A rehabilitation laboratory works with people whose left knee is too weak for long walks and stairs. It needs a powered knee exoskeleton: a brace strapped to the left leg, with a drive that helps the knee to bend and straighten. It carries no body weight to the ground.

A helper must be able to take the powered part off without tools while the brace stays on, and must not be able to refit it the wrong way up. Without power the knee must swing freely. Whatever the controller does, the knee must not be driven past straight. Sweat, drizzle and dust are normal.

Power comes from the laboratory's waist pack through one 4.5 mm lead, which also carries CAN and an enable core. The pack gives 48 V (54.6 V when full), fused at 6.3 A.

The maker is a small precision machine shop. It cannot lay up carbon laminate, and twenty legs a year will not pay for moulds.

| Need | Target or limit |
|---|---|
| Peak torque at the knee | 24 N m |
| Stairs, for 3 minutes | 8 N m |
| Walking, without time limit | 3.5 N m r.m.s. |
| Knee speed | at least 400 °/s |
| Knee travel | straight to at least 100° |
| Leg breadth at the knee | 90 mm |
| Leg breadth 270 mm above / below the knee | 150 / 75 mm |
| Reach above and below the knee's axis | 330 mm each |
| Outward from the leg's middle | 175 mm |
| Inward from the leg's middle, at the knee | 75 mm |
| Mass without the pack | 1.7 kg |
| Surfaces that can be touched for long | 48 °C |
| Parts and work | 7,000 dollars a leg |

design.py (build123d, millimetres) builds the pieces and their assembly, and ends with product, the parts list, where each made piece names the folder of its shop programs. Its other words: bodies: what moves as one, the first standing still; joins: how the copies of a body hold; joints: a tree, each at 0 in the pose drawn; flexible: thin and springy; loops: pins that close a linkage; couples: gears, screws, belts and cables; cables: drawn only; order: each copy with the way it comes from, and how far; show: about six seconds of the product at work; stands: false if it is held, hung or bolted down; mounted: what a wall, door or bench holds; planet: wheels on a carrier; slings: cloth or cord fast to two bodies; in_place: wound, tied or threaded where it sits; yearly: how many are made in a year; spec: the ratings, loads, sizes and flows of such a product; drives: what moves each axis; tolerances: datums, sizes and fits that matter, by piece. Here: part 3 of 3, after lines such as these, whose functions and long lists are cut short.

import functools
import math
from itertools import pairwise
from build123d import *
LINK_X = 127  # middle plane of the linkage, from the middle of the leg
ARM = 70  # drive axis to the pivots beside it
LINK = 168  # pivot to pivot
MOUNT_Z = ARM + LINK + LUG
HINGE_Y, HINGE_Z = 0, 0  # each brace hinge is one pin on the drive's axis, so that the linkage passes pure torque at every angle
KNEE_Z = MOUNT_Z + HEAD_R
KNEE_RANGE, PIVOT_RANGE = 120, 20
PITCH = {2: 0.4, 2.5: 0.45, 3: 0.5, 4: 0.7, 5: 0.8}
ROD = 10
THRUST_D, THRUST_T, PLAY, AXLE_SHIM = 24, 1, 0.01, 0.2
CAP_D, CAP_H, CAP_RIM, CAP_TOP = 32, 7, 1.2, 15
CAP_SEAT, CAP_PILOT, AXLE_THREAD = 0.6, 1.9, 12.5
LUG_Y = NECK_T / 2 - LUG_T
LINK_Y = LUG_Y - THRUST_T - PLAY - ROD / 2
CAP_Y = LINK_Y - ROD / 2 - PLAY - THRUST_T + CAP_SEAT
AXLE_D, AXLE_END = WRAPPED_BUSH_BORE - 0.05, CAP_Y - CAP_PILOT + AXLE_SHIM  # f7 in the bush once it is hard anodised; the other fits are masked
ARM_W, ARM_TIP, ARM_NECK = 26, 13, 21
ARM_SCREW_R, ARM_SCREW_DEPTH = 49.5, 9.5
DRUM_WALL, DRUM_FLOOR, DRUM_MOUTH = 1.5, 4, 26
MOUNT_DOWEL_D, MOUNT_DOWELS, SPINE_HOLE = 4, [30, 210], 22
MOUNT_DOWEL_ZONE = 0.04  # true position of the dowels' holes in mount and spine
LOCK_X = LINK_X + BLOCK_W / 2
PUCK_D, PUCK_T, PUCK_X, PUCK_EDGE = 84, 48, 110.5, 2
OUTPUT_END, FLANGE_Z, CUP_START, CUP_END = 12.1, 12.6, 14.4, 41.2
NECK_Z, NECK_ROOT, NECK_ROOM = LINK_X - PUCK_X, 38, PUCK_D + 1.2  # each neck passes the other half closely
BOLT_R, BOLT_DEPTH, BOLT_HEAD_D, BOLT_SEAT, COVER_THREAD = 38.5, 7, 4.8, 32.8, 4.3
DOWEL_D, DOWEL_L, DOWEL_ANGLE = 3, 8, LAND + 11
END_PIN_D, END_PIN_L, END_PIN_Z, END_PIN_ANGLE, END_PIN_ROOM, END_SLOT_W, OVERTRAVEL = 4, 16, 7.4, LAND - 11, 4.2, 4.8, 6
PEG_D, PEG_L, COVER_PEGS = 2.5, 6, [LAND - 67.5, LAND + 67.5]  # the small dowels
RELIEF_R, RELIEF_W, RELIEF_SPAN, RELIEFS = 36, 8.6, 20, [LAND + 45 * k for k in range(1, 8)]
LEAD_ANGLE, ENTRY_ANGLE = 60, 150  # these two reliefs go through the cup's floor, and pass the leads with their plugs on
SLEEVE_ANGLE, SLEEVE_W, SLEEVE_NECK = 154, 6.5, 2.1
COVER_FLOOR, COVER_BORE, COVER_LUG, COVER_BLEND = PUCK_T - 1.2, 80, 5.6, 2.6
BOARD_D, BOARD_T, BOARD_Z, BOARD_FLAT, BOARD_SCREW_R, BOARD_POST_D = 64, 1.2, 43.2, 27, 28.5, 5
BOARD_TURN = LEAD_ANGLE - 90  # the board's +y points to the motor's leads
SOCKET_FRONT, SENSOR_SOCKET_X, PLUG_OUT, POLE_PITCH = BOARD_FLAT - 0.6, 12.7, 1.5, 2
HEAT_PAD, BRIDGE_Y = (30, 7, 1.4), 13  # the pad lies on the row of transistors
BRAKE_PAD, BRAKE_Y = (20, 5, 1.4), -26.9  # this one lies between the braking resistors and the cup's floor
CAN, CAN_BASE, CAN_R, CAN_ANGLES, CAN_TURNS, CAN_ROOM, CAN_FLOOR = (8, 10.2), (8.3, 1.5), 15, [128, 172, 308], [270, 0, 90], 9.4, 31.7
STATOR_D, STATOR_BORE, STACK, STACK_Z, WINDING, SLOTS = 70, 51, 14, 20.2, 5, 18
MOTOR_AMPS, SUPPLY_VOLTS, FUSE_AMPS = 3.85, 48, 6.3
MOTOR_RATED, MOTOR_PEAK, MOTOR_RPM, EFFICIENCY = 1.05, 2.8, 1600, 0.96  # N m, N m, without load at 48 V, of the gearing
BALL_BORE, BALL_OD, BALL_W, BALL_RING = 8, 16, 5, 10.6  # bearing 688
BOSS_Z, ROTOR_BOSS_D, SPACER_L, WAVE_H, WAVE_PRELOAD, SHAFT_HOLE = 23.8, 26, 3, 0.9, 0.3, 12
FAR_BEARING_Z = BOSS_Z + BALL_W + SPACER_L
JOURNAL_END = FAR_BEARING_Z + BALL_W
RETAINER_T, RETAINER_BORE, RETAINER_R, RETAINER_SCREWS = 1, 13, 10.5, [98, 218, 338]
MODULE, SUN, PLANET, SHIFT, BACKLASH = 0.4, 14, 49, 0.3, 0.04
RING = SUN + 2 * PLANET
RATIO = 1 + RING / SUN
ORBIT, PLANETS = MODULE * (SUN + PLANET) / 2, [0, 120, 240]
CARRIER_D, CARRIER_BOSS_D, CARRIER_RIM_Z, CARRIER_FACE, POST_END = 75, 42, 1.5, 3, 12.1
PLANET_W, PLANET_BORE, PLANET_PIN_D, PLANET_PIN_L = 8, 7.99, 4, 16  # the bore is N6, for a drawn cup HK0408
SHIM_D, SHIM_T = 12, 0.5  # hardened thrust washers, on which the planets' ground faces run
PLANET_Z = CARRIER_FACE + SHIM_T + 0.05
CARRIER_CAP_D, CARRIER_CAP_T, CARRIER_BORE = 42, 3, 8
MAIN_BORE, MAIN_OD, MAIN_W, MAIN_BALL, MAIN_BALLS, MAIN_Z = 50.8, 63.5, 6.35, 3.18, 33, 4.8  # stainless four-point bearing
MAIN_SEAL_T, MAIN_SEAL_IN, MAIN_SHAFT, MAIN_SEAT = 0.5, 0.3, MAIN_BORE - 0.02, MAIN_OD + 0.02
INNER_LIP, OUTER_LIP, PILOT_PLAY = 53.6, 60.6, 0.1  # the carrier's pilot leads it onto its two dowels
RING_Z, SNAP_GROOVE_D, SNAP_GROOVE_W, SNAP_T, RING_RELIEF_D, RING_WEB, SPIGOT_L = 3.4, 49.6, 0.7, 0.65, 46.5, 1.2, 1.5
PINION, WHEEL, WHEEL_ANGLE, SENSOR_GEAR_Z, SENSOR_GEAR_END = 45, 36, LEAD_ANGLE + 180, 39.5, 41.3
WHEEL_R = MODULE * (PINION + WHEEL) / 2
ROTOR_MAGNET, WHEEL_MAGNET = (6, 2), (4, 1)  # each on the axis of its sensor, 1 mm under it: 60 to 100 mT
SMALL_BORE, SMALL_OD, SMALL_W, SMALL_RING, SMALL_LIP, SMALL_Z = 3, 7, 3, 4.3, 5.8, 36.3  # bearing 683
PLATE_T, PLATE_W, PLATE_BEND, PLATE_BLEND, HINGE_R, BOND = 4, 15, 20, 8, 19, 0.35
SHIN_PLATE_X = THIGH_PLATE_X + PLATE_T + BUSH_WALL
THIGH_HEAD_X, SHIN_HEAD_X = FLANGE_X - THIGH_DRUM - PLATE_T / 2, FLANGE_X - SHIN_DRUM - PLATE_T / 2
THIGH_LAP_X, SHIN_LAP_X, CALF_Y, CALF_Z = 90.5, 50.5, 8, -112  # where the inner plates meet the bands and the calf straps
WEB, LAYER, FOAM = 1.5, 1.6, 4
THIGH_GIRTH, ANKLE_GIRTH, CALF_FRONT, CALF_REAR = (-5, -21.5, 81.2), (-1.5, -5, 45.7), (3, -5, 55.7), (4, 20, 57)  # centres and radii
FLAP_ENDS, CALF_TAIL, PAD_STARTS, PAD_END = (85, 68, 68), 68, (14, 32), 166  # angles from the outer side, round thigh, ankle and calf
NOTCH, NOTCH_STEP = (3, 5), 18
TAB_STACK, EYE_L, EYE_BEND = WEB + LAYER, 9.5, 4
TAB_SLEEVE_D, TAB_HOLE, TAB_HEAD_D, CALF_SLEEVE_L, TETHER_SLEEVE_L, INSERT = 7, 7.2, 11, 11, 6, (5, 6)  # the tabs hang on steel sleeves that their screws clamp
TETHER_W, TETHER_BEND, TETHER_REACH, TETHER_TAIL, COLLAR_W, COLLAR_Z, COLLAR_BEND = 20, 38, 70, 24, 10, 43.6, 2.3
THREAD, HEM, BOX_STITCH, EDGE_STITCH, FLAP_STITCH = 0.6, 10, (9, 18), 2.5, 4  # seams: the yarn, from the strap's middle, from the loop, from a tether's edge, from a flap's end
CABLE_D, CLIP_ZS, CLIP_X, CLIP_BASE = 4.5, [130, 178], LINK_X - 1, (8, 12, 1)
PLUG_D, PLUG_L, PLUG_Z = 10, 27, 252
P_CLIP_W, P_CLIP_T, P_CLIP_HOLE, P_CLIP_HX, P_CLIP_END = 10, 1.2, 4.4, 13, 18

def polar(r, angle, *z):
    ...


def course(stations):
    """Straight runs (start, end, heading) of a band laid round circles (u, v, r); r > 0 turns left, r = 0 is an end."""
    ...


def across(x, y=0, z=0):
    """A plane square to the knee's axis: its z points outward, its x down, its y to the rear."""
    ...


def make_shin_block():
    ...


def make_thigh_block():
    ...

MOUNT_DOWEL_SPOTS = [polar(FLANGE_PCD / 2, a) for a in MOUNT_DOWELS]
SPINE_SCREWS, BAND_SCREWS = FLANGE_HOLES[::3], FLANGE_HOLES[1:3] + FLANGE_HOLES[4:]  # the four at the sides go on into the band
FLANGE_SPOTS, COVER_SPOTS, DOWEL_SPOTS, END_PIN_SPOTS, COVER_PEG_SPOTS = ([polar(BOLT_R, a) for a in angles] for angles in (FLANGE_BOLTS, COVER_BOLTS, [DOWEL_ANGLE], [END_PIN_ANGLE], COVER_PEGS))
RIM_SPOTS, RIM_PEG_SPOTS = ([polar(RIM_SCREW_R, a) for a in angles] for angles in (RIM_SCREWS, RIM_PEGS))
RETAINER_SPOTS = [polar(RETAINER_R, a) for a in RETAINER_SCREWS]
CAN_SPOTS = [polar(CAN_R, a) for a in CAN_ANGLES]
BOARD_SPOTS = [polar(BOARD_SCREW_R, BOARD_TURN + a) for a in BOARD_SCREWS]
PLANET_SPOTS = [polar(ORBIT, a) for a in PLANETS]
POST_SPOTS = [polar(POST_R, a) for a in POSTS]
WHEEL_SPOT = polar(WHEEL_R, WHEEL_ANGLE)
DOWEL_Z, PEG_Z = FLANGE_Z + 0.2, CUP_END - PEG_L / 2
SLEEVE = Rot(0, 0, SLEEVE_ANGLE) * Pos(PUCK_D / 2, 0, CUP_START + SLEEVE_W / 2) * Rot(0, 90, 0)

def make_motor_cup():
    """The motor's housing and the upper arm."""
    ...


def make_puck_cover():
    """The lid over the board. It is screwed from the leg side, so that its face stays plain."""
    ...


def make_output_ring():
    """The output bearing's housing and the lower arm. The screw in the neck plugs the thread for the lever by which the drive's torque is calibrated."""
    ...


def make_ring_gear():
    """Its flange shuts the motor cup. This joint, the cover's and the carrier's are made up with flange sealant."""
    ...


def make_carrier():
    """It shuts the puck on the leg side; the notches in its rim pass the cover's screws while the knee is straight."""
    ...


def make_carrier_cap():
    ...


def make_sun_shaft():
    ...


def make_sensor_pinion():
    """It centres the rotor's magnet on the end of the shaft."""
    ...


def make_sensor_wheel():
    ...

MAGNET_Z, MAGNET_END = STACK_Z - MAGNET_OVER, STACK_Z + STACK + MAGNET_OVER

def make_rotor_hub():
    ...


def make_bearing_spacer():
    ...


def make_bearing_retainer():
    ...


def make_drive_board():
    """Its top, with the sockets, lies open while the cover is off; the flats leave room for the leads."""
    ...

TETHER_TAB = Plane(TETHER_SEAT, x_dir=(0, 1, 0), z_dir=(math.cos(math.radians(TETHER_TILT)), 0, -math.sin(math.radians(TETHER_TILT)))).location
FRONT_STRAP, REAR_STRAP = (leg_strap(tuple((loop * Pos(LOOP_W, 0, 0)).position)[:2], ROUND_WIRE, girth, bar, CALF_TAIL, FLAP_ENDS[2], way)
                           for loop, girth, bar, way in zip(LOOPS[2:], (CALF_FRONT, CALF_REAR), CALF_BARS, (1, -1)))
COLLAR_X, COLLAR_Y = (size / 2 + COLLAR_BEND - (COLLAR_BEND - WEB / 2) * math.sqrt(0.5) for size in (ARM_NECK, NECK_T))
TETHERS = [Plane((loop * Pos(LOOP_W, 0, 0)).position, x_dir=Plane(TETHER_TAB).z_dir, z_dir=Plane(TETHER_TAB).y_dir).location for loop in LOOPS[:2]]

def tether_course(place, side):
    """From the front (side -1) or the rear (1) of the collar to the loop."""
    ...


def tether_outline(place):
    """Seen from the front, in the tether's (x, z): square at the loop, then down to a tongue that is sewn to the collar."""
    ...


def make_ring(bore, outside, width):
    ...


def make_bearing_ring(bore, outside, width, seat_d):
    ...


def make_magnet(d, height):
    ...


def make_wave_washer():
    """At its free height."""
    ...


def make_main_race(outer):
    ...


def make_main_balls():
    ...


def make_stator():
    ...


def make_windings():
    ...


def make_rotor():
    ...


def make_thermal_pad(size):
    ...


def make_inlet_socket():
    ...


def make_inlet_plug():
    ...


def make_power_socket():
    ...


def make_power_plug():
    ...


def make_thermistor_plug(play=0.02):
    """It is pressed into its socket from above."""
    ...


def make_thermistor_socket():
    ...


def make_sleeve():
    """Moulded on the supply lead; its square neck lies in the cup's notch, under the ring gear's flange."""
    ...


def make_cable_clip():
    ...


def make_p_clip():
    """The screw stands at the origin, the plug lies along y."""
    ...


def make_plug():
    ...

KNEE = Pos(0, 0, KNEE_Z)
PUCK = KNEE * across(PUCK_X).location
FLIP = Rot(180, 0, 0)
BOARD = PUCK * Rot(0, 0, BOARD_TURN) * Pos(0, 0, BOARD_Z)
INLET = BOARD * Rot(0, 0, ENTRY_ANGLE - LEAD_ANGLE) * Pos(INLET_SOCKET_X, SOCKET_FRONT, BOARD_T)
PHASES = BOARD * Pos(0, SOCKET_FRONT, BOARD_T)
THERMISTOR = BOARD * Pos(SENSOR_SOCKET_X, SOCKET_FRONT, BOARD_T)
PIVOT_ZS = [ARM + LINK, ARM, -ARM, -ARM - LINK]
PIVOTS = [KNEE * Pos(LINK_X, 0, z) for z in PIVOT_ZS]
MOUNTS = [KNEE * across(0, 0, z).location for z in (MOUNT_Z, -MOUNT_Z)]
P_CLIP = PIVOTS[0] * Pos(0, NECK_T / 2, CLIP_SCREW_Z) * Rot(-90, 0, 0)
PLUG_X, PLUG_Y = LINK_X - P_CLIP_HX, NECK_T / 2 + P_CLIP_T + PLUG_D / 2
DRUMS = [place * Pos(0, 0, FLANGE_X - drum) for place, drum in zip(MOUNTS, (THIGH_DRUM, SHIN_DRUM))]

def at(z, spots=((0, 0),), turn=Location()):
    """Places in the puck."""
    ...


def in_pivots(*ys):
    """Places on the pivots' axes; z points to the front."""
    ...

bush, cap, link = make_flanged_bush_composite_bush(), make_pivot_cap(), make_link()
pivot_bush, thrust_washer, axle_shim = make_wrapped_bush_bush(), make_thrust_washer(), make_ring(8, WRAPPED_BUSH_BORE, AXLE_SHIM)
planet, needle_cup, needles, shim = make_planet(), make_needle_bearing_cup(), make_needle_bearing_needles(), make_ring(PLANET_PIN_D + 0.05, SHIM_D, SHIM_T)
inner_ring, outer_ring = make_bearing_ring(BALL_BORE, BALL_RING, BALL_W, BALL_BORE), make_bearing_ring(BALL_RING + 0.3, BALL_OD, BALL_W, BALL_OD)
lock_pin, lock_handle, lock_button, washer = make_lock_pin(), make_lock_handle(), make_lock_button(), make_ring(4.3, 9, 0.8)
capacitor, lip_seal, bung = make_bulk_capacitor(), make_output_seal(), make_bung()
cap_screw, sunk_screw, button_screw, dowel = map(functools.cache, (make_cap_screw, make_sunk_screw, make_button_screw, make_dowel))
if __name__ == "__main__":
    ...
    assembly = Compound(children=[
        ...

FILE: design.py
        *[place * Pos(x, y, -PLATE_T) * dowel(MOUNT_DOWEL_D, PLATE_T + DRUM_FLOOR) for place in DRUMS for x, y in MOUNT_DOWEL_SPOTS],  # Mount dowel
        *[place * Pos(x, y, DRUM_FLOOR) * cap_screw(4, 8) for place in DRUMS for x, y in SPINE_SCREWS],  # Mount screw
        *[place * Pos(x, y, DRUM_FLOOR) * cap_screw(4, 12) for place in DRUMS for x, y in BAND_SCREWS],  # Band screw
        *[place * Pos(0, 0, LOCK_X) * lock_pin for place in MOUNTS],  # Lock pin
        *[place * Pos(0, 0, LOCK_X) * lock_handle for place in MOUNTS],  # Lock pin handle
        *[place * Pos(0, 0, LOCK_X) * lock_button for place in MOUNTS],  # Lock pin button
        PIVOTS[0] * make_thigh_block(),  # Thigh block-1
        PIVOTS[3] * make_shin_block(),  # Shin block-1
        *[KNEE * Plane((LINK_X, LINK_Y, way * (ARM + LINK / 2)), x_dir=(0, 0, 1), z_dir=(0, -1, 0)).location * link for way in (1, -1)],  # Link
        *[place * pivot_bush for place in in_pivots(LINK_Y + ROD / 2)],  # Pivot bush
        *[place * thrust_washer for place in in_pivots(CAP_Y - CAP_SEAT + THRUST_T, LUG_Y)],  # Thrust washer
        *[place * axle_shim for place in in_pivots(AXLE_END)],  # Pivot shim
        *[place * cap for place in in_pivots(CAP_Y)],  # Pivot cap
        *[place * sunk_screw(5, 16) for place in in_pivots(CAP_Y - CAP_H)],  # Pivot screw
        PUCK * make_motor_cup(),  # Motor cup-1
        PUCK * Pos(0, 0, STACK_Z) * make_stator(),  # Stator-1
        PUCK * Pos(0, 0, STACK_Z) * make_windings(),  # Windings-1
        PUCK * Pos(0, 0, MAGNET_Z) * make_rotor(),  # Rotor-1
        PUCK * make_rotor_hub(),  # Rotor hub-1
        PUCK * make_sun_shaft(),  # Sun shaft-1
        *[PUCK * Pos(0, 0, z) * inner_ring for z in (BOSS_Z, FAR_BEARING_Z)],  # Rotor bearing inner
        *[PUCK * Pos(0, 0, z) * outer_ring for z in (BOSS_Z, FAR_BEARING_Z)],  # Rotor bearing outer
        PUCK * Pos(0, 0, BOSS_Z + BALL_W) * make_bearing_spacer(),  # Bearing spacer-1
        PUCK * Pos(0, 0, JOURNAL_END - WAVE_PRELOAD / 2) * make_wave_washer(),  # Wave washer-1
        PUCK * Pos(0, 0, BOSS_Z - RETAINER_T) * make_bearing_retainer(),  # Bearing retainer-1
        *[place * button_screw(2.5, 6) for place in at(BOSS_Z - RETAINER_T, RETAINER_SPOTS, FLIP)],  # Retainer screw
        PUCK * Rot(0, 0, WHEEL_ANGLE) * make_sensor_pinion(),  # Sensor pinion-1
        PUCK * Pos(0, 0, SENSOR_GEAR_END) * make_magnet(*ROTOR_MAGNET),  # Rotor magnet-1
        PUCK * Pos(*WHEEL_SPOT, SMALL_Z) * make_bearing_ring(SMALL_BORE, SMALL_RING, SMALL_W, SMALL_BORE),  # Wheel bearing inner-1
        PUCK * Pos(*WHEEL_SPOT, SMALL_Z) * make_bearing_ring(SMALL_RING + 0.3, SMALL_OD, SMALL_W, SMALL_OD),  # Wheel bearing outer-1
        PUCK * Pos(*WHEEL_SPOT) * Rot(0, 0, WHEEL_ANGLE + 180 / WHEEL) * make_sensor_wheel(),  # Sensor wheel-1
        PUCK * Pos(*WHEEL_SPOT, SENSOR_GEAR_END) * make_magnet(*WHEEL_MAGNET),  # Wheel magnet-1
        PUCK * make_ring_gear(),  # Ring gear-1
        *[place * sunk_screw(2.5, 8) for place in at(FLANGE_Z, FLANGE_SPOTS, FLIP)],  # Ring gear screw
        *[place * dowel(DOWEL_D, DOWEL_L) for place in at(DOWEL_Z, DOWEL_SPOTS)],  # Housing dowel
        *[place * dowel(END_PIN_D, END_PIN_L) for place in at(END_PIN_Z, END_PIN_SPOTS)],  # Drive stop pin
        PUCK * make_output_ring(),  # Output ring-1
        PUCK * Pos(ARM_SCREW_R, 0, NECK_Z + ARM_NECK / 2) * sunk_screw(4, 8),  # Arm screw-1
        *[place * bung for place in at(CARRIER_FACE, COVER_SPOTS)],  # Bung
        *[place * lip_seal for place in at(MAIN_Z + MAIN_SEAL_IN) + at(MAIN_Z + MAIN_W - MAIN_SEAL_IN, turn=FLIP)],  # Output seal
        PUCK * Pos(0, 0, MAIN_Z) * make_main_race(False),  # Output bearing inner-1
        PUCK * Pos(0, 0, MAIN_Z) * make_main_race(True),  # Output bearing outer-1
        PUCK * Pos(0, 0, MAIN_Z) * make_main_balls(),  # Output bearing balls-1
        PUCK * Pos(0, 0, MAIN_Z - SNAP_T) * make_ring(SNAP_GROOVE_D, INNER_LIP, SNAP_T),  # Retaining ring-1
        PUCK * make_carrier(),  # Carrier-1
        *[place * dowel(PLANET_PIN_D, PLANET_PIN_L) for place in at(0, PLANET_SPOTS)],  # Planet pin
        *[place * shim for z in (CARRIER_FACE, POST_END - SHIM_T) for place in at(z, PLANET_SPOTS)],  # Planet shim
        *[PUCK * Pos(*polar(ORBIT, a, PLANET_Z)) * Rot(0, 0, a * (1 + SUN / PLANET)) * planet for a in PLANETS],  # Planet
        *[place * needle_cup for place in at(PLANET_Z, PLANET_SPOTS)],  # Needle cup
        *[place * needles for place in at(PLANET_Z, PLANET_SPOTS)],  # Needles
        PUCK * Pos(0, 0, POST_END) * make_carrier_cap(),  # Carrier cap-1
        *[place * sunk_screw(3, 8) for place in at(POST_END + CARRIER_CAP_T, POST_SPOTS)],  # Carrier cap screw
        *[place * dowel(PEG_D, PEG_L) for place in at(CARRIER_RIM_Z, RIM_PEG_SPOTS)],  # Carrier dowel
        *[place * sunk_screw(2, 6) for place in at(CARRIER_RIM_Z, RIM_SPOTS, FLIP)],  # Carrier screw
        PUCK * make_puck_cover(),  # Puck cover-1
        *[place * dowel(PEG_D, PEG_L) for place in at(PEG_Z, COVER_PEG_SPOTS)],  # Cover dowel
        *[place * cap_screw(2.5, 12) for place in at(BOLT_SEAT, COVER_SPOTS, FLIP)],  # Housing screw
        PUCK * Rot(0, 0, BOARD_TURN) * Pos(0, BRIDGE_Y, COVER_FLOOR - HEAT_PAD[2]) * make_thermal_pad(HEAT_PAD),  # Thermal pad-1
        PUCK * Rot(0, 0, BOARD_TURN) * Pos(0, BRAKE_Y, CUP_END) * make_thermal_pad(BRAKE_PAD),  # Resistor pad-1
        BOARD * make_drive_board(),  # Drive board-1
        *[place * Rot(0, 0, BOARD_TURN + turn) * capacitor for place, turn in zip(at(BOARD_Z, CAN_SPOTS), CAN_TURNS)],  # Bulk capacitor
        INLET * make_inlet_socket(),  # Inlet socket-1
        INLET * make_inlet_plug(),  # Inlet plug-1
        PHASES * make_power_socket(),  # Power socket-1
        PHASES * make_power_plug(),  # Power plug-1
        THERMISTOR * make_thermistor_socket(),  # Thermistor socket-1
        THERMISTOR * make_thermistor_plug(),  # Thermistor plug-1
        *[place * cap_screw(2, 4) for place in at(BOARD_Z + BOARD_T, BOARD_SPOTS)],  # Board screw
        PUCK * SLEEVE * make_sleeve(),  # Cable sleeve-1
        *[KNEE * Pos(CLIP_X, LINK_Y + ROD / 2, z) * make_cable_clip() for z in CLIP_ZS],  # Cable clip
        P_CLIP * make_p_clip(),  # Plug clip-1
        P_CLIP * Pos(0, 0, 2 * P_CLIP_T + 0.05) * button_screw(4, 8),  # Plug clip screw-1
        KNEE * Pos(PLUG_X, PLUG_Y, PLUG_Z) * make_plug(),  # Supply plug-1
    ])


# ================================================================ product
def n(name, *numbers):
    return [f"{name}-{k}" for k in numbers]


def every(name, count):
    return n(name, *range(1, count + 1))


def one(*names):
    return [f"{name}-1" for name in names]


def put(copies, way, travel):
    return {"put": copies, "from": list(way), "travel": travel}


def share(name, k, count):
    """The k-th set of so many copies."""
    return n(name, *range(1 + (k - 1) * count, 1 + k * count))


def side_bar(k, upright, plate, away, toward):
    """One side of the brace, built flat on the bench, where a driver reaches both ends of its hinge."""
    limb = lambda name: [{"put": one(f"{name} {upright}")}, put(one(f"{name} {plate}"), toward, 60)]
    return [
        *limb("Thigh"),
        {"group": f"shin {upright}", "steps": [*limb("Shin"), put(n("Hinge bush", k), toward, 30), put(share("Stop pin", k, 2), toward, 30), put(n("Hinge washer", k), toward, 30)]},
        put([f"@shin {upright}"], away, 70), put(n("Hinge cover", k), away, 60), put(share("Hinge cover screw", k, 3), away, 60), put(n("Hinge pin", k), away, 60),
        *(put(n(name, k), toward, 30) for name in ("Washer", "Hinge screw", "Knee pad")),
    ]


def pivot_parts(k):
    return share("Thrust washer", k, 2) + n("Pivot shim", k) + n("Pivot cap", k) + n("Pivot screw", k)


def pivot(k, on, moves):
    return {"name": f"pivot {k}", "type": "hinge", "on": on, "moves": moves, "at": [LINK_X, LINK_Y, KNEE_Z + PIVOT_ZS[k - 1]], "axis": REAR, "range": [-PIVOT_RANGE, PIVOT_RANGE]}


def lock_parts(k):
    return n("Lock pin", k) + n("Lock pin handle", k) + n("Lock pin button", k)


def made(name, material, finish):
    return {name: {"folder": name.lower().replace(" ", "_"), "material": material, "finish": finish}}


def dowel_positions(place):
    return {"features": [{"at": list((place * Pos(*spot)).position), "position": MOUNT_DOWEL_ZONE} for spot in MOUNT_DOWEL_SPOTS]}


def in_puck(r, angle, z, outward=0, along=0):
    """A point of a cable in the puck, and its direction."""
    (u, v), (du, dv) = polar(r, angle), polar(outward, angle)
    return ["puck", [PUCK_X + z, v, KNEE_Z - u], [along, dv, -du]]


def at_plug(angle, side, r=SOCKET_FRONT + PLUG_OUT):
    """The end of a core that runs inward to a plug, this far beside the middle of the board's flat."""
    return in_puck(math.hypot(r, side), angle + math.degrees(math.atan2(side, r)), BOARD_Z + BOARD_T + 1)[:2] + in_puck(0, angle, 0, -1)[2:]


def motor_lead(turn, d, colour, end):
    angle = LEAD_ANGLE + turn
    return {"d": d, "finish": f"{colour} plastic", "through": [in_puck(STATOR_D / 2 - 2, angle, STACK_Z + STACK + 2, 1), in_puck(RELIEF_R + 1.5, angle, CUP_END, 0, 1), end]}


def supply_core(pole, d, colour):
    angle = ENTRY_ANGLE + 3.2 * pole
    return {"d": d, "finish": f"{colour} plastic", "through": [
        in_puck(PUCK_D / 2 - SLEEVE_NECK, SLEEVE_ANGLE + 0.7 * pole, CUP_START + SLEEVE_W / 2, -1), in_puck(RELIEF_R + 0.3, angle, STACK_Z + 3, 0, 1), in_puck(RELIEF_R + 0.3, angle, CUP_END - 1, 0, 1),
        at_plug(ENTRY_ANGLE, pole * POLE_PITCH)]}


def seam(body, points, yarn="#a9a9ad"):
    """Stitching through (place, direction) pairs."""
    return {"d": THREAD, "finish": f"{yarn} fabric", "through": [[body, [p.X, p.Y, p.Z + KNEE_Z], list(way)] for p, way in points]}


def calf_seams():
    """A hem along each edge of the front calf strap, and the box that closes its eye."""
    (start, end, heading), (*centre, r) = course(FRONT_STRAP)[2], CALF_FRONT
    way, lift = Vector(polar(1, heading)), Vector(polar(WEB / 2, heading + 90))
    turn = lambda off, angle: (Vector(*centre) + Vector(polar(r + off, -angle)), polar(1, -angle - 90, 0))
    line = [(start + lift, way), (end + lift, way), *(turn(LAYER + WEB / 2, angle) for angle in range(FLAP_ENDS[2], PAD_END + NOTCH_STEP, NOTCH_STEP))]
    return [*(seam("shin", [(p + Vector(0, 0, CALF_Z + side * HEM), d) for p, d in line]) for side in (-1, 1)),
            *(seam("shin", [(start + lift + way * back + Vector(0, 0, CALF_Z + side * HEM), ABOVE) for side in (-1, 1)]) for back in BOX_STITCH)]


def tether_seams(place, side):
    """A row of stitches along each edge, on the front."""
    (start, end, heading), outline = course(tether_course(place, side))[1], tether_outline(place)
    lift, rows = Vector(polar(WEB / 2, heading + 90)), []
    for (x0, z0), (x1, z1), inward in ((*outline[1:3], 1), (*outline[-2:-4:-1], -1)):
        ends = [(place * Pos(p + lift + Vector(0, 0, z0 + (z1 - z0) * (p.X - x0) / (x1 - x0) + inward * EDGE_STITCH))).position for p in (start, end + (start - end).normalized() * EYE_BEND)]
        rows.append(seam("thigh", [(p, (ends[1] - ends[0]).normalized()) for p in ends], GREY_YARN))
    return rows


def ankle_seam():
    """The hem at the end of the ankle strap's flap."""
    *centre, r = ANKLE_GIRTH
    spot = Vector(*centre) + Vector(polar(r + LAYER + WEB / 2, -FLAP_ENDS[1] - math.degrees(FLAP_STITCH / r)))
    return seam("shin", [(spot + Vector(0, 0, side * HEM - MOUNT_Z), ABOVE) for side in (-1, 1)], GREY_YARN)


def collar_seams():
    return [seam("puck", [(Vector(LINK_X + COLLAR_X + LAYER + WEB / 2, y, COLLAR_Z + z), ABOVE) for z in (1, COLLAR_W - 1)]) for y in (-HEM / 2, 0, HEM / 2)]


OUT, IN, REAR, FRONT, ABOVE, BELOW = (1, 0, 0), (-1, 0, 0), (0, 1, 0), (0, -1, 0), (0, 0, 1), (0, 0, -1)
AL60, AL75, BLACK, BRIGHT, CLOTH, GREY_YARN = "aluminium 6061-T6", "aluminium 7075-T6", "#1a1a1b anodised aluminium", "aluminium", "#161616 fabric", "#55555a"
CLIP_Y = LINK_Y + ROD / 2 + CLIP_BASE[2] + CABLE_D / 2
KNEE_RATED, KNEE_PEAK = (round(torque * RATIO * EFFICIENCY) for torque in (MOTOR_RATED, MOTOR_PEAK))
MOTOR = f"frameless brushless torque motor 70 x 14, bore 40, {SUPPLY_VOLTS} V, {MOTOR_AMPS} A, {MOTOR_RATED} N m, with thermistor"
MAIN_BEARING = "thin section bearing 50.8 x 63.5 x 6.35, four-point, stainless 440C, two NBR lip seals, 4 kN"
NEEDLE_BEARING = "drawn cup needle bearing HK0408, 4 x 8 x 8"
LOCK_PIN = "ball lock pin 8 x 35, flared handle, stainless, 28 kN double shear"
INLET_PAIR = "wire-to-board connector Pico-Lock 2.0, socket and keyed plug, 8 poles of 6.5 A"
POWER_PAIR = "wire-to-board connector Pico-Lock 2.0, socket and keyed plug, 6 poles of 6.5 A"
SENSOR_PAIR = "wire-to-board connector Pico-EZmate 1.2, socket and keyed plug, 2 poles"
SOCKETS, PLUGS = one("Inlet socket", "Power socket", "Thermistor socket"), one("Inlet plug", "Power plug", "Thermistor plug")
TETHER_SIDE = tuple(round(v, 3) for v in Plane(TETHER_TAB).z_dir)
SOCKET_SIDES = [tuple(round(v, 3) for v in in_puck(0, angle, 0, 1)[2]) for angle in (ENTRY_ANGLE, LEAD_ANGLE)]

product = {
    "name": "Powered knee exoskeleton, left leg",
    "yearly": 20,
    "pieces": {
        **made("Thigh frame", "PA12", "#2b2b2a plastic"), **made("Shin frame", "PA12", "#2b2b2a plastic"), **made("Thigh stay", "PA12", "#2b2b2a plastic"), **made("Shin stay", "PA12", "#2b2b2a plastic"),
        **made("Thigh band", AL75, BLACK), **made("Shin band", AL75, BLACK),
        **made("Thigh spine", AL75, BLACK), **made("Shin spine", AL75, BLACK), **made("Thigh plate", AL75, BLACK), **made("Shin plate", AL75, BLACK),
        **made("Hinge cover", "acetal (POM)", "#1a1a1b plastic"), **made("Hinge washer", "acetal (POM)", "black plastic"), **made("Hinge pin", "stainless steel 303", "stainless steel"),
        **made("Knee pad", "foam", "black foam"), **made("Thigh pad", "foam", "black foam"), **made("Ankle pad", "foam", "black foam"),
        **made("Thigh liner", "foam", "black foam"), **made("Shin liner", "foam", "black foam"),
        **made("Thigh strap", "fabric", CLOTH), **made("Ankle strap", "fabric", CLOTH), **made("Front calf strap", "fabric", CLOTH), **made("Rear calf strap", "fabric", CLOTH),
        **made("Front tether", "fabric", CLOTH), **made("Rear tether", "fabric", CLOTH), **made("Collar", "fabric", CLOTH), **made("Strap tab", "leather", "#161616 leather"),
        **made("Thigh mount", AL75, BRIGHT), **made("Shin mount", AL75, BRIGHT), **made("Thigh block", AL75, BRIGHT), **made("Shin block", AL75, BRIGHT), **made("Link", AL75, BLACK),
        **made("Thrust washer", "acetal (POM)", "black plastic"), **made("Pivot cap", AL60, BRIGHT),
        **made("Motor cup", AL75, BLACK), **made("Puck cover", AL60, BLACK), **made("Output ring", AL75, BLACK),
        **made("Rotor hub", AL75, BRIGHT), **made("Bearing spacer", "stainless steel 303", "stainless steel"), **made("Bearing retainer", "stainless steel 304", "stainless steel"),
        **made("Sun shaft", "case-hardening steel 16MnCr5", "steel"), **made("Planet", "case-hardening steel 16MnCr5", "steel"), **made("Ring gear", "alloy steel 42CrMo4", "#1c1c1d zinc steel"),
        **made("Carrier", AL75, BLACK), **made("Carrier cap", AL75, BRIGHT), **made("Drive board", "FR4", "green plastic"),
        **made("Sensor pinion", "acetal (POM)", "black plastic"), **made("Sensor wheel", AL75, BRIGHT),
        "Stay screw": {"bought": "ISO7380 M4x8", "finish": "blackened steel"},
        "Stay dowel": {"bought": "ISO2338 4x8"},
        "Hinge cover screw": {"bought": "ISO7380 M2.5x5", "finish": "stainless steel"},
        "Hinge screw": {"bought": "ISO7380 M4x6"},
        "Washer": {"bought": "ISO7089 M4"},
        "Tether insert": {"bought": "INSERT M4x6"},
        "Tether sleeve": {"bought": "spacer 7 x 4.2 x 6, stainless", "material": "stainless steel", "finish": "stainless steel", "grams": 1.2},
        "Tether screw": {"bought": "binding screw M4 x 12, head 11, steel 8.8, blackened", "material": "steel", "finish": "blackened steel", "grams": 2.2,
                         "threads": [{"male": True, "d": 4, "pitch": PITCH[4], "from": [0, 0, 0], "to": [0, 0, -TETHER_SLEEVE_L - INSERT[1]]}]},
        "Calf sleeve": {"bought": "spacer 7 x 4.2 x 11, stainless", "material": "stainless steel", "finish": "stainless steel", "grams": 2.1},
        "Binding screw": {"bought": "binding screw M4 x 15, head 11, steel 8.8, copper plated", "material": "steel", "finish": "copper", "grams": 2.5,
                          "threads": [{"male": True, "d": 4, "pitch": PITCH[4], "from": [0, 0, 0], "to": [0, 0, -CALF_SLEEVE_L - PLATE_T]}]},
        "Mount screw": {"bought": "ISO4762 M4x8", "finish": "blackened steel"},
        "Band screw": {"bought": "ISO4762 M4x12", "finish": "blackened steel"},
        "Pivot screw": {"bought": "ISO10642 M5x16", "finish": "blackened steel"},
        "Arm screw": {"bought": "ISO10642 M4x8", "finish": "stainless steel"},

        "Retainer screw": {"bought": "ISO7380 M2.5x6"},
        "Ring gear screw": {"bought": "ISO10642 M2.5x8"},
        "Carrier cap screw": {"bought": "ISO10642 M3x8"},
        "Carrier screw": {"bought": "ISO10642 M2x6", "finish": "blackened steel"},
        "Housing screw": {"bought": "ISO4762 M2.5x12", "finish": "blackened steel"},
        "Board screw": {"bought": "ISO4762 M2x4"},
        "Plug clip screw": {"bought": "ISO7380 M4x8", "finish": "blackened steel"},
        "Stop pin": {"bought": "hardened dowel pin 5 m6 x 8, steel, ISO 8734", "material": "steel", "finish": "steel", "grams": 1.21},
        "Mount dowel": {"bought": "ISO2338 4x8"},
        "Housing dowel": {"bought": "ISO2338 3x8"},
        "Cover dowel": {"bought": "ISO2338 2.5x6"},
        "Carrier dowel": {"bought": "ISO2338 2.5x6"},
        "Pivot shim": {"bought": "shim ring 8 x 14 x 0.2, steel, DIN 988, picked to suit", "material": "steel", "finish": "steel", "grams": 0.16},
        "Planet pin": {"bought": "hardened dowel pin 4 m6 x 16, steel, ISO 8734", "material": "steel", "finish": "steel", "grams": 1.58},
        "Drive stop pin": {"bought": "hardened dowel pin 4 m6 x 16, steel, ISO 8734", "material": "steel", "finish": "steel", "grams": 1.58},
        "Planet shim": {"bought": "thrust washer 4 x 12 x 0.5, hardened and ground steel", "material": "steel", "finish": "steel", "grams": 0.39},
        "Hinge bush": {"bought": "flanged composite bush 8 x 10 x 5.5, flange 15", "material": "steel", "finish": "steel", "grams": 1.9},
        "Pivot bush": {"bought": "wrapped composite bush 14 x 16 x 10", "material": "steel", "finish": "steel", "grams": 3.55},
        "Strap loop": {"bought": "welded wire loop for 25 mm webbing, 3 mm, nickel plated", "material": "steel", "finish": "chrome", "grams": 4.4},
        "Lock pin": {"bought": LOCK_PIN, "material": "stainless steel", "finish": "stainless steel", "grams": 17},
        "Lock pin handle": {"bought": LOCK_PIN, "material": "aluminium", "finish": "#33302e anodised aluminium", "grams": 4.5},
        "Lock pin button": {"bought": LOCK_PIN, "material": "aluminium", "finish": "#1c2a66 anodised aluminium", "grams": 1.3},
        "Stator": {"bought": MOTOR, "material": "steel", "finish": "steel", "grams": 125},
        "Windings": {"bought": MOTOR, "material": "copper", "finish": "copper", "grams": 106},
        "Rotor": {"bought": MOTOR, "material": "steel", "finish": "steel", "grams": 82},
        "Rotor bearing inner": {"bought": "BEARING 688"},
        "Rotor bearing outer": {"bought": "BEARING 688"},
        "Wave washer": {"bought": "wave spring washer for a 16 mm bore, 15.6 x 12.8 x 0.2, 20 N", "material": "spring steel", "finish": "steel", "grams": 0.1, "flexible": True},
        "Wheel bearing inner": {"bought": "BEARING 683"},
        "Wheel bearing outer": {"bought": "BEARING 683"},
        "Rotor magnet": {"bought": "disc magnet 6 x 2, magnetised across, neodymium N35SH", "material": "steel", "finish": "chrome", "grams": 0.43},
        "Wheel magnet": {"bought": "disc magnet 4 x 1, magnetised across, neodymium N35SH", "material": "steel", "finish": "chrome", "grams": 0.1},
        "Output bearing inner": {"bought": MAIN_BEARING, "material": "stainless steel", "finish": "stainless steel", "grams": 16},
        "Output bearing outer": {"bought": MAIN_BEARING, "material": "stainless steel", "finish": "stainless steel", "grams": 17.9},
        "Output bearing balls": {"bought": MAIN_BEARING, "material": "stainless steel", "finish": "stainless steel", "grams": 5},
        "Retaining ring": {"bought": "spiral retaining ring for a 50.8 mm shaft, 0.65 thick", "material": "spring steel", "finish": "steel", "grams": 1.6, "flexible": True},
        "Needle cup": {"bought": NEEDLE_BEARING, "material": "steel", "finish": "steel", "grams": 0.88},
        "Needles": {"bought": NEEDLE_BEARING, "material": "steel", "finish": "steel", "grams": 0.72},
        "Output seal": {"bought": MAIN_BEARING, "material": "rubber NBR", "finish": "black rubber", "grams": 0.25},
        "Bung": {"bought": "blanking plug for a 4.8 mm hole, silicone, black", "material": "silicone", "finish": "black rubber", "grams": 0.09},
        "Thermal pad": {"bought": "thermal pad 30 x 7 x 1.5, silicone, 3 W/mK", "material": "silicone", "finish": "grey rubber", "grams": 0.8},
        "Resistor pad": {"bought": "thermal pad 20 x 5 x 1.5, silicone, 6 W/mK", "material": "silicone", "finish": "grey rubber", "grams": 0.45},
        "Bulk capacitor": {"bought": "electrolytic capacitor 22 uF 100 V, surface mount, 8 x 10.2, 125 C, vibration proof", "material": "aluminium", "finish": "aluminium", "grams": 0.8},
        "Inlet socket": {"bought": INLET_PAIR, "material": "PA6", "finish": "black plastic", "grams": 0.4},
        "Inlet plug": {"bought": INLET_PAIR, "material": "PA6", "finish": "black plastic", "grams": 0.25},
        "Power socket": {"bought": POWER_PAIR, "material": "PA6", "finish": "black plastic", "grams": 0.3},
        "Power plug": {"bought": POWER_PAIR, "material": "PA6", "finish": "black plastic", "grams": 0.2},
        "Thermistor socket": {"bought": SENSOR_PAIR, "material": "PA6", "finish": "black plastic", "grams": 0.03},
        "Thermistor plug": {"bought": SENSOR_PAIR, "material": "PA6", "finish": "black plastic", "grams": 0.02},
        "Cable sleeve": {"bought": "strain relief sleeve for a 4.5 mm cable, 6.5 mm square neck", "material": "rubber", "finish": "black rubber", "grams": 0.3},
        "Cable clip": {"bought": "adhesive cable clip 4.5 mm, nylon", "material": "PA6", "finish": "black plastic", "grams": 0.3, "flexible": True},
        "Plug clip": {"bought": "nylon P-clip 10 mm, 10 wide, M4, black", "material": "PA6", "finish": "black plastic", "grams": 0.8, "flexible": True},
        "Supply plug": {"bought": "push-pull cable plug, 5 poles, 6.5 A, keyed, 10 mm", "material": "brass", "finish": "blackened steel", "grams": 8},
    },
    "bodies": {
        "thigh": one("Thigh frame"),
        "upper link": one("Link") + n("Pivot bush", 1, 2) + every("Cable clip", 2),
        "puck": one("Collar", "Motor cup", "Stator", "Windings", "Wave washer", "Bearing retainer", "Wheel bearing outer", "Ring gear", "Output bearing inner", "Retaining ring", "Puck cover",
                    "Thermal pad", "Resistor pad", "Drive board", "Cable sleeve", "Housing dowel", "Drive stop pin") + pivot_parts(2) + every("Rotor bearing outer", 2) + every("Retainer screw", 3) + every("Ring gear screw", 6)
        + every("Cover dowel", 2) + every("Housing screw", 3) + every("Board screw", 4) + every("Bulk capacitor", 3) + SOCKETS + PLUGS,
        "rotor": one("Rotor", "Rotor hub", "Sun shaft", "Bearing spacer", "Sensor pinion", "Rotor magnet") + every("Rotor bearing inner", 2),
        "sensor wheel": one("Sensor wheel", "Wheel magnet", "Wheel bearing inner"),
        # The output bearing's balls and cage go round at about half the output's speed
        "output": one("Output ring", "Arm screw", "Output bearing outer", "Output bearing balls", "Carrier", "Carrier cap") + every("Output seal", 2) + every("Bung", 3) + pivot_parts(3) + every("Planet pin", 3)
        + every("Planet shim", 6) + every("Carrier cap screw", 3) + every("Carrier dowel", 2) + every("Carrier screw", 8),
        **{f"planet {k}": n("Planet", k) + n("Needle cup", k) + n("Needles", k) for k in (1, 2, 3)},
        "lower link": n("Link", 2) + n("Pivot bush", 3, 4),
        "shin": one("Shin frame", "Shin spine", "Shin stay", "Shin plate", "Shin band", "Ankle strap", "Ankle pad", "Shin liner", "Calf sleeve", "Binding screw", "Front calf strap", "Rear calf strap",
                    "Shin mount", "Shin block") + every("Hinge bush", 2) + every("Stop pin", 4) + every("Hinge washer", 2) + every("Hinge cover", 2) + every("Hinge cover screw", 6)
        + [copy for name in ("Stay dowel", "Strap tab", "Strap loop", "Mount dowel", "Mount screw") for copy in share(name, 2, 2)] + share("Band screw", 2, 4) + share("Stay screw", 2, 4)
        + lock_parts(2) + pivot_parts(4),
    },
    "joins": [
        *([f"{limb} {piece}-1", f"{limb} {ground}-1", "glue"] for limb in ("Thigh", "Shin") for piece, ground in (("spine", "frame"), ("plate", "stay"), ("liner", "band"))),
        *([copy, f"Shin {plate}-1", "press"] for k, plate in ((1, "spine"), (2, "plate")) for copy in n("Hinge bush", k) + share("Stop pin", k, 2)),
        *([copy, f"{limb} {plate}-1", "press"] for k, limb in ((1, "Thigh"), (2, "Shin")) for name, plate in (("Mount dowel", "spine"), ("Stay dowel", "plate")) for copy in share(name, k, 2)),
        ["Knee pad-1", "Thigh spine-1", "glue"], ["Knee pad-2", "Thigh plate-1", "glue"], ["Tether insert-1", "Thigh frame-1", "press"],
        ["Thigh pad-1", "Thigh strap-1", "sew"], ["Ankle pad-1", "Ankle strap-1", "sew"], ["Front tether-1", "Collar-1", "sew"], ["Rear tether-1", "Collar-1", "sew"],
        *([f"Strap loop-{k}", piece, "linked"] for k, strap in enumerate(one("Front tether", "Rear tether", "Front calf strap", "Rear calf strap"), 1) for piece in (f"Strap tab-{k}", strap)),
        ["Lock pin-1", "Thigh mount-1", "snap"], ["Lock pin-2", "Shin mount-1", "snap"],  # their balls lock behind the flanges, and sink in only while the button is pressed
        *([f"Pivot bush-{k + 1}", f"Link-{k // 2 + 1}", "press"] for k in range(4)),
        ["Stator-1", "Motor cup-1", "glue"], ["Rotor-1", "Rotor hub-1", "glue"], ["Rotor hub-1", "Sun shaft-1", "press"], ["Sensor pinion-1", "Sun shaft-1", "press"], ["Rotor magnet-1", "Sun shaft-1", "glue"],
        ["Wheel bearing outer-1", "Motor cup-1", "glue"], ["Wheel bearing inner-1", "Sensor wheel-1", "glue"], ["Wheel magnet-1", "Sensor wheel-1", "glue"],
        *([f"Rotor bearing inner-{k}", "Sun shaft-1", "press"] for k in (1, 2)),
        *([copy, "Motor cup-1", "press"] for copy in one("Housing dowel", "Drive stop pin") + every("Cover dowel", 2)),
        *([copy, "Output ring-1", "press"] for copy in every("Carrier dowel", 2) + every("Bung", 3)),
        ["Output bearing inner-1", "Ring gear-1", "glue"], ["Output bearing outer-1", "Output ring-1", "glue"],
        *([f"Planet pin-{k}", "Carrier-1", "press"] for k in (1, 2, 3)),
        *([f"Needle cup-{k}", f"Planet-{k}", "press"] for k in (1, 2, 3)),
        *([f"Cable clip-{k}", "Link-1", "glue"] for k in (1, 2)),
        *([copy, "Drive board-1", "solder"] for copy in SOCKETS + every("Bulk capacitor", 3)),
        ["Thermal pad-1", "Puck cover-1", "glue"], ["Resistor pad-1", "Motor cup-1", "glue"], ["Cable sleeve-1", "Motor cup-1", "glue"], ["Plug clip-1", "Supply plug-1", "clamp"],
    ],
    # Each lap's dowel holes are drilled and reamed through plate and band while its screws clamp them; the two are numbered, and stay a pair.
    "tolerances": {
        "together": [[f"{limb} plate", f"{limb} band"] for limb in ("Thigh", "Shin")],
        **{f"{limb} mount": dowel_positions(Pos(0, 0, DRUM_FLOOR / 2)) for limb in ("Thigh", "Shin")},
        "Thigh spine": dowel_positions(across(THIGH_HEAD_X, 0, MOUNT_Z).location), "Shin spine": dowel_positions(across(SHIN_HEAD_X, 0, -MOUNT_Z).location),
    },
    "joints": [
        # The pivots fold through their range while the linkage is off the brace; pinned on, they only take up a difference in width between thigh and shin.
        pivot(1, "thigh", "upper link"), pivot(2, "upper link", "puck"),
        {"name": "knee", "type": "hinge", "on": "puck", "moves": "output", "at": [PUCK_X + MAIN_Z + MAIN_W / 2, 0, KNEE_Z], "axis": OUT, "range": [0, KNEE_RANGE]},
        pivot(3, "output", "lower link"), pivot(4, "lower link", "shin"),
        {"name": "rotor", "type": "hinge", "on": "puck", "moves": "rotor", "at": [PUCK_X + BOSS_Z + BALL_W / 2, 0, KNEE_Z], "axis": OUT},
        {"name": "sensor wheel", "type": "hinge", "on": "puck", "moves": "sensor wheel", "at": in_puck(WHEEL_R, WHEEL_ANGLE, SMALL_Z + SMALL_W / 2)[1], "axis": OUT},
        *({"name": f"planet {k}", "type": "hinge", "on": "output", "moves": f"planet {k}", "at": in_puck(ORBIT, a, PLANET_Z + PLANET_W / 2)[1], "axis": OUT} for k, a in enumerate(PLANETS, 1)),
    ],
    "loops": [{"between": ["shin", "thigh"], "at": [side * SHIN_PLATE_X, HINGE_Y, KNEE_Z + HINGE_Z], "axis": OUT} for side in (1, -1)],  # the brace's hinges, with stops at 0 and 120 degrees
    "couples": [
        *({"follows": f"planet {k}", "drive": "knee", "ratio": -RING / PLANET, "between": [f"Planet-{k}", "Ring gear-1"], "planet": True} for k in (1, 2, 3)),
        {"follows": "rotor", "drive": "knee", "ratio": RATIO, "between": ["Sun shaft-1", "Planet-1"], "planet": True},
        {"follows": "sensor wheel", "drive": "rotor", "ratio": -PINION / WHEEL, "between": ["Sensor wheel-1", "Sensor pinion-1"]},
    ],
    "drives": [{"joint": "knee", "by": ["Stator-1", "Rotor-1"], "rated": KNEE_RATED, "peak": KNEE_PEAK, "speed": round(MOTOR_RPM / RATIO * 6), "brake": False}],
    "slings": [[strap, "thigh", "puck"] for strap in one("Front tether", "Rear tether")],
    # Supply: 48 V (54.6 V when full), 6.3 A from the waist pack, which is left out. Its hand-held stop button opens this rail and the enable core; without that core the gate drivers lose their supply.
    # On the drive board: 48 V, 6.3 A fused, to the three half bridges; 10 V, 0.3 A from a 100 V step-down converter, for the chopper and the gate drivers; 3.3 V, 0.15 A from that, for logic and sensors.
    # All on the 48 V rail is rated for 100 V. Its 66 uF of bulk capacitors damp plugging in, and keep it under 72 V when a stop at peak current returns the windings' 80 mJ; a 58 V clamp stands behind them.
    # Braking charges the pack. If it refuses, or the rail is open, a chopper holds the rail at 56 to 58 V and the torque stays: 250 W at peak, 15 W for minutes, through a pad into the cup.
    # Should the rail still reach 62 V, the controller shorts the windings, and the knee is damped.
    # Motor: 3.85 A rated and 10.3 A at peak, from the bridges, through two poles of 6.5 A and two wires of 0.35 mm2 a phase; each pair is drawn as one lead
    # Heat: the housing sheds 6 W at 20 C rise, which is walking at 4 N m r.m.s.; the motor's rated torque lasts five minutes from cold, enough for stairs. Two thermistors then turn it down:
    # the winding's, on two thin leads to an analogue input, and one on the board that keeps the housing under 48 C.
    # Rotor angle, turn-counting and inertial sensors: on the board itself. Commands: CAN, on two cores of the supply lead. There is no holding brake or fan.
    # Both leads lie in the cup's wall and under the cover, where nothing moves.
    "cables": [
        {"d": CABLE_D, "finish": "black rubber", "through": [
            ["thigh", [PLUG_X, PLUG_Y, KNEE_Z + PLUG_Z], BELOW], ["upper link", [PLUG_X - 1, PLUG_Y + 2, KNEE_Z + 215], BELOW],
            ["upper link", [CLIP_X, CLIP_Y, KNEE_Z + CLIP_ZS[1] + 6], BELOW], ["upper link", [CLIP_X, CLIP_Y, KNEE_Z + CLIP_ZS[0] - 6], BELOW],
            ["puck", [LINK_X - 5, 24, KNEE_Z + ARM + 4], [0, 0.2, -1]], *(in_puck(PUCK_D / 2 + out, SLEEVE_ANGLE, CUP_START + SLEEVE_W / 2, -1) for out in (SLEEVE_W, -SLEEVE_NECK))]},
        *(supply_core(pole, d, colour) for pole, d, colour in ((2.5, 1.3, "red"), (1.5, 1.3, "black"), (-0.5, 0.8, "white"), (-1.5, 0.8, "green"), (-2.5, 0.8, "yellow"))),
        *(motor_lead(2 + 2.5 * pole, 1.5, colour, at_plug(LEAD_ANGLE, pole * POLE_PITCH)) for pole, colour in ((-2, "blue"), (0, "yellow"), (2, "red"))),
        *(motor_lead(-10 + 1.5 * side, 0.7, "white", at_plug(LEAD_ANGLE, side - SENSOR_SOCKET_X, SOCKET_FRONT)) for side in (-0.6, 0.6)),
        *calf_seams(), *collar_seams(), *tether_seams(TETHERS[0], -1), *tether_seams(TETHERS[1], 1), ankle_seam(),
    ],
    "order": [
        *side_bar(1, "frame", "spine", OUT, IN),
        *(step for k, limb in ((1, "Thigh"), (2, "Shin")) for step in (
            put(share("Mount dowel", k, 2), OUT, 60), put(one(f"{limb} mount"), OUT, 90), put(share("Mount screw", k, 2), OUT, 90), put(one(f"{limb} band"), IN, 180), put(share("Band screw", k, 4), OUT, 90))),
        {"group": "inner bar", "steps": [*side_bar(2, "stay", "plate", IN, OUT), put(every("Stay dowel", 4), OUT, 30)]}, put(["@inner bar"], IN, 60), put(every("Stay screw", 8), IN, 60),
        {"put": one("Thigh strap", "Ankle strap"), "in_place": "threaded"},
        put(one("Thigh pad", "Thigh liner"), ABOVE, 60), put(one("Ankle pad", "Shin liner"), BELOW, 60),
        *({"group": f"tab {k}", "steps": [{"put": n("Strap loop", k)}, {"put": n("Strap tab", k), "in_place": "threaded"}]} for k in (1, 2, 3, 4)),
        *(put([copy], TETHER_SIDE, 70) for copy in ("Tether insert-1", "@tab 2", "@tab 1", "Tether sleeve-1", "Tether screw-1")),
        *(put([copy], OUT, 70) for copy in ("Calf sleeve-1", "@tab 4", "@tab 3", "Binding screw-1")),
        {"put": one("Front calf strap", "Rear calf strap"), "in_place": "threaded"},
        {"group": "rotor", "steps": [
            {"put": one("Sun shaft")}, put(one("Rotor hub"), IN, 45), put(one("Rotor"), OUT, 30), put(one("Bearing retainer"), OUT, 25),
            put(one("Rotor bearing inner", "Rotor bearing outer"), OUT, 25), put(one("Bearing spacer"), OUT, 20), put(n("Rotor bearing inner", 2) + n("Rotor bearing outer", 2), OUT, 15),
        ]},
        {"group": "wheel", "steps": [{"put": one("Sensor wheel")}, put(one("Wheel magnet"), OUT, 10), put(one("Wheel bearing inner", "Wheel bearing outer"), IN, 10)]},
        *({"group": f"planet {k}", "steps": [{"put": n("Planet", k)}, put(n("Needle cup", k) + n("Needles", k), OUT, 15)]} for k in (1, 2, 3)),
        {"group": "carrier", "steps": [
            {"put": one("Carrier")}, put(every("Planet pin", 3), OUT, 20), put(n("Planet shim", 1, 2, 3), OUT, 20), *(put([f"@planet {k}"], OUT, 20) for k in (1, 2, 3)),
            put(n("Planet shim", 4, 5, 6), OUT, 20), put(one("Carrier cap"), OUT, 20), put(every("Carrier cap screw", 3), OUT, 20),
        ]},
        {"group": "output", "steps": [{"put": one("Output ring")}, put(every("Carrier dowel", 2), IN, 20), put(one("Arm screw"), OUT, 20)]},
        {"group": "board", "steps": [{"put": one("Drive board")}, put(SOCKETS, OUT, 10), put(every("Bulk capacitor", 3), IN, 10)]},
        {"group": "cover", "steps": [{"put": one("Puck cover")}, put(one("Thermal pad"), IN, 15)]},
        *({"group": f"link {k}", "steps": [{"put": n("Link", k)}, put(share("Pivot bush", k, 2), FRONT, 20)]} for k in (1, 2)),
        *({"group": f"block {k}", "steps": [{"put": one(lug)}, put(n("Thrust washer", 2 * k), FRONT, 30)]} for k, lug in ((1, "Thigh block"), (4, "Shin block"))),
        {"group": "linkage", "steps": [
            {"put": one("Motor cup")}, put(one("Housing dowel", "Drive stop pin"), IN, 30), put(every("Cover dowel", 2), OUT, 15), put(one("Cable sleeve"), IN, 30), put(one("Stator", "Windings"), IN, 45),
            put(one("Wave washer"), IN, 45), put(["@rotor"], IN, 45), put(every("Retainer screw", 3), IN, 40), put(one("Sensor pinion"), OUT, 15), put(one("Rotor magnet"), OUT, 15), put(["@wheel"], OUT, 15),
            put(one("Ring gear"), IN, 30), put(every("Ring gear screw", 6), IN, 30), put(["@output"], IN, 40),
            put(one("Output bearing inner", "Output bearing outer", "Output bearing balls") + every("Output seal", 2), IN, 30), {"put": one("Retaining ring"), "in_place": "wound"},
            put(["@carrier"], IN, 30), put(every("Carrier screw", 8), IN, 20),
            put(one("Resistor pad"), OUT, 15), put(["@board"], OUT, 25), put(every("Board screw", 4), OUT, 15), *(put([plug], side, 25) for plug, side in zip(one("Inlet plug", "Power plug"), SOCKET_SIDES)), put(one("Thermistor plug"), OUT, 10),
            put(["@cover"], OUT, 15), put(every("Housing screw", 3), IN, 50), put(every("Bung", 3), IN, 15),
            put(n("Thrust washer", 4, 6), FRONT, 60), put(["@link 1"], FRONT, 70), put(["@link 2"], FRONT, 70), put(["@block 1"], REAR, 70), put(["@block 4"], REAR, 70),
            put(n("Thrust washer", 1, 3, 5, 7), FRONT, 50), put(every("Pivot shim", 4), FRONT, 50), put(every("Pivot cap", 4), FRONT, 50), put(every("Pivot screw", 4), FRONT, 50),
            put(every("Cable clip", 2), REAR, 50),
        ]},
        put(["@linkage"], OUT, 60), put(lock_parts(2), OUT, 60), put(lock_parts(1), OUT, 60),  # the thigh block goes on last
        {"group": "plug", "steps": [{"put": one("Supply plug")}, put(one("Plug clip"), ABOVE, 30)]}, put(["@plug"], REAR, 100), put(one("Plug clip screw"), REAR, 100),
        {"put": one("Collar"), "in_place": "wound"}, {"put": one("Front tether", "Rear tether"), "in_place": "threaded"},
    ],
    "show": [{"move": {"knee": 60}, "seconds": 1}, {"move": {"knee": 5}, "seconds": 1}, {"move": {"knee": 115}, "seconds": 2}, {"move": {"knee": 0}, "seconds": 2}],
    "stands": False,
    "mounted": one("Thigh frame"),  # it is strapped to the wearer's thigh and shin
    "spec": {"grams": 1700, "volts": SUPPLY_VOLTS, "loads": [{"joint": "knee", "newton_metres": KNEE_PEAK}]},
}
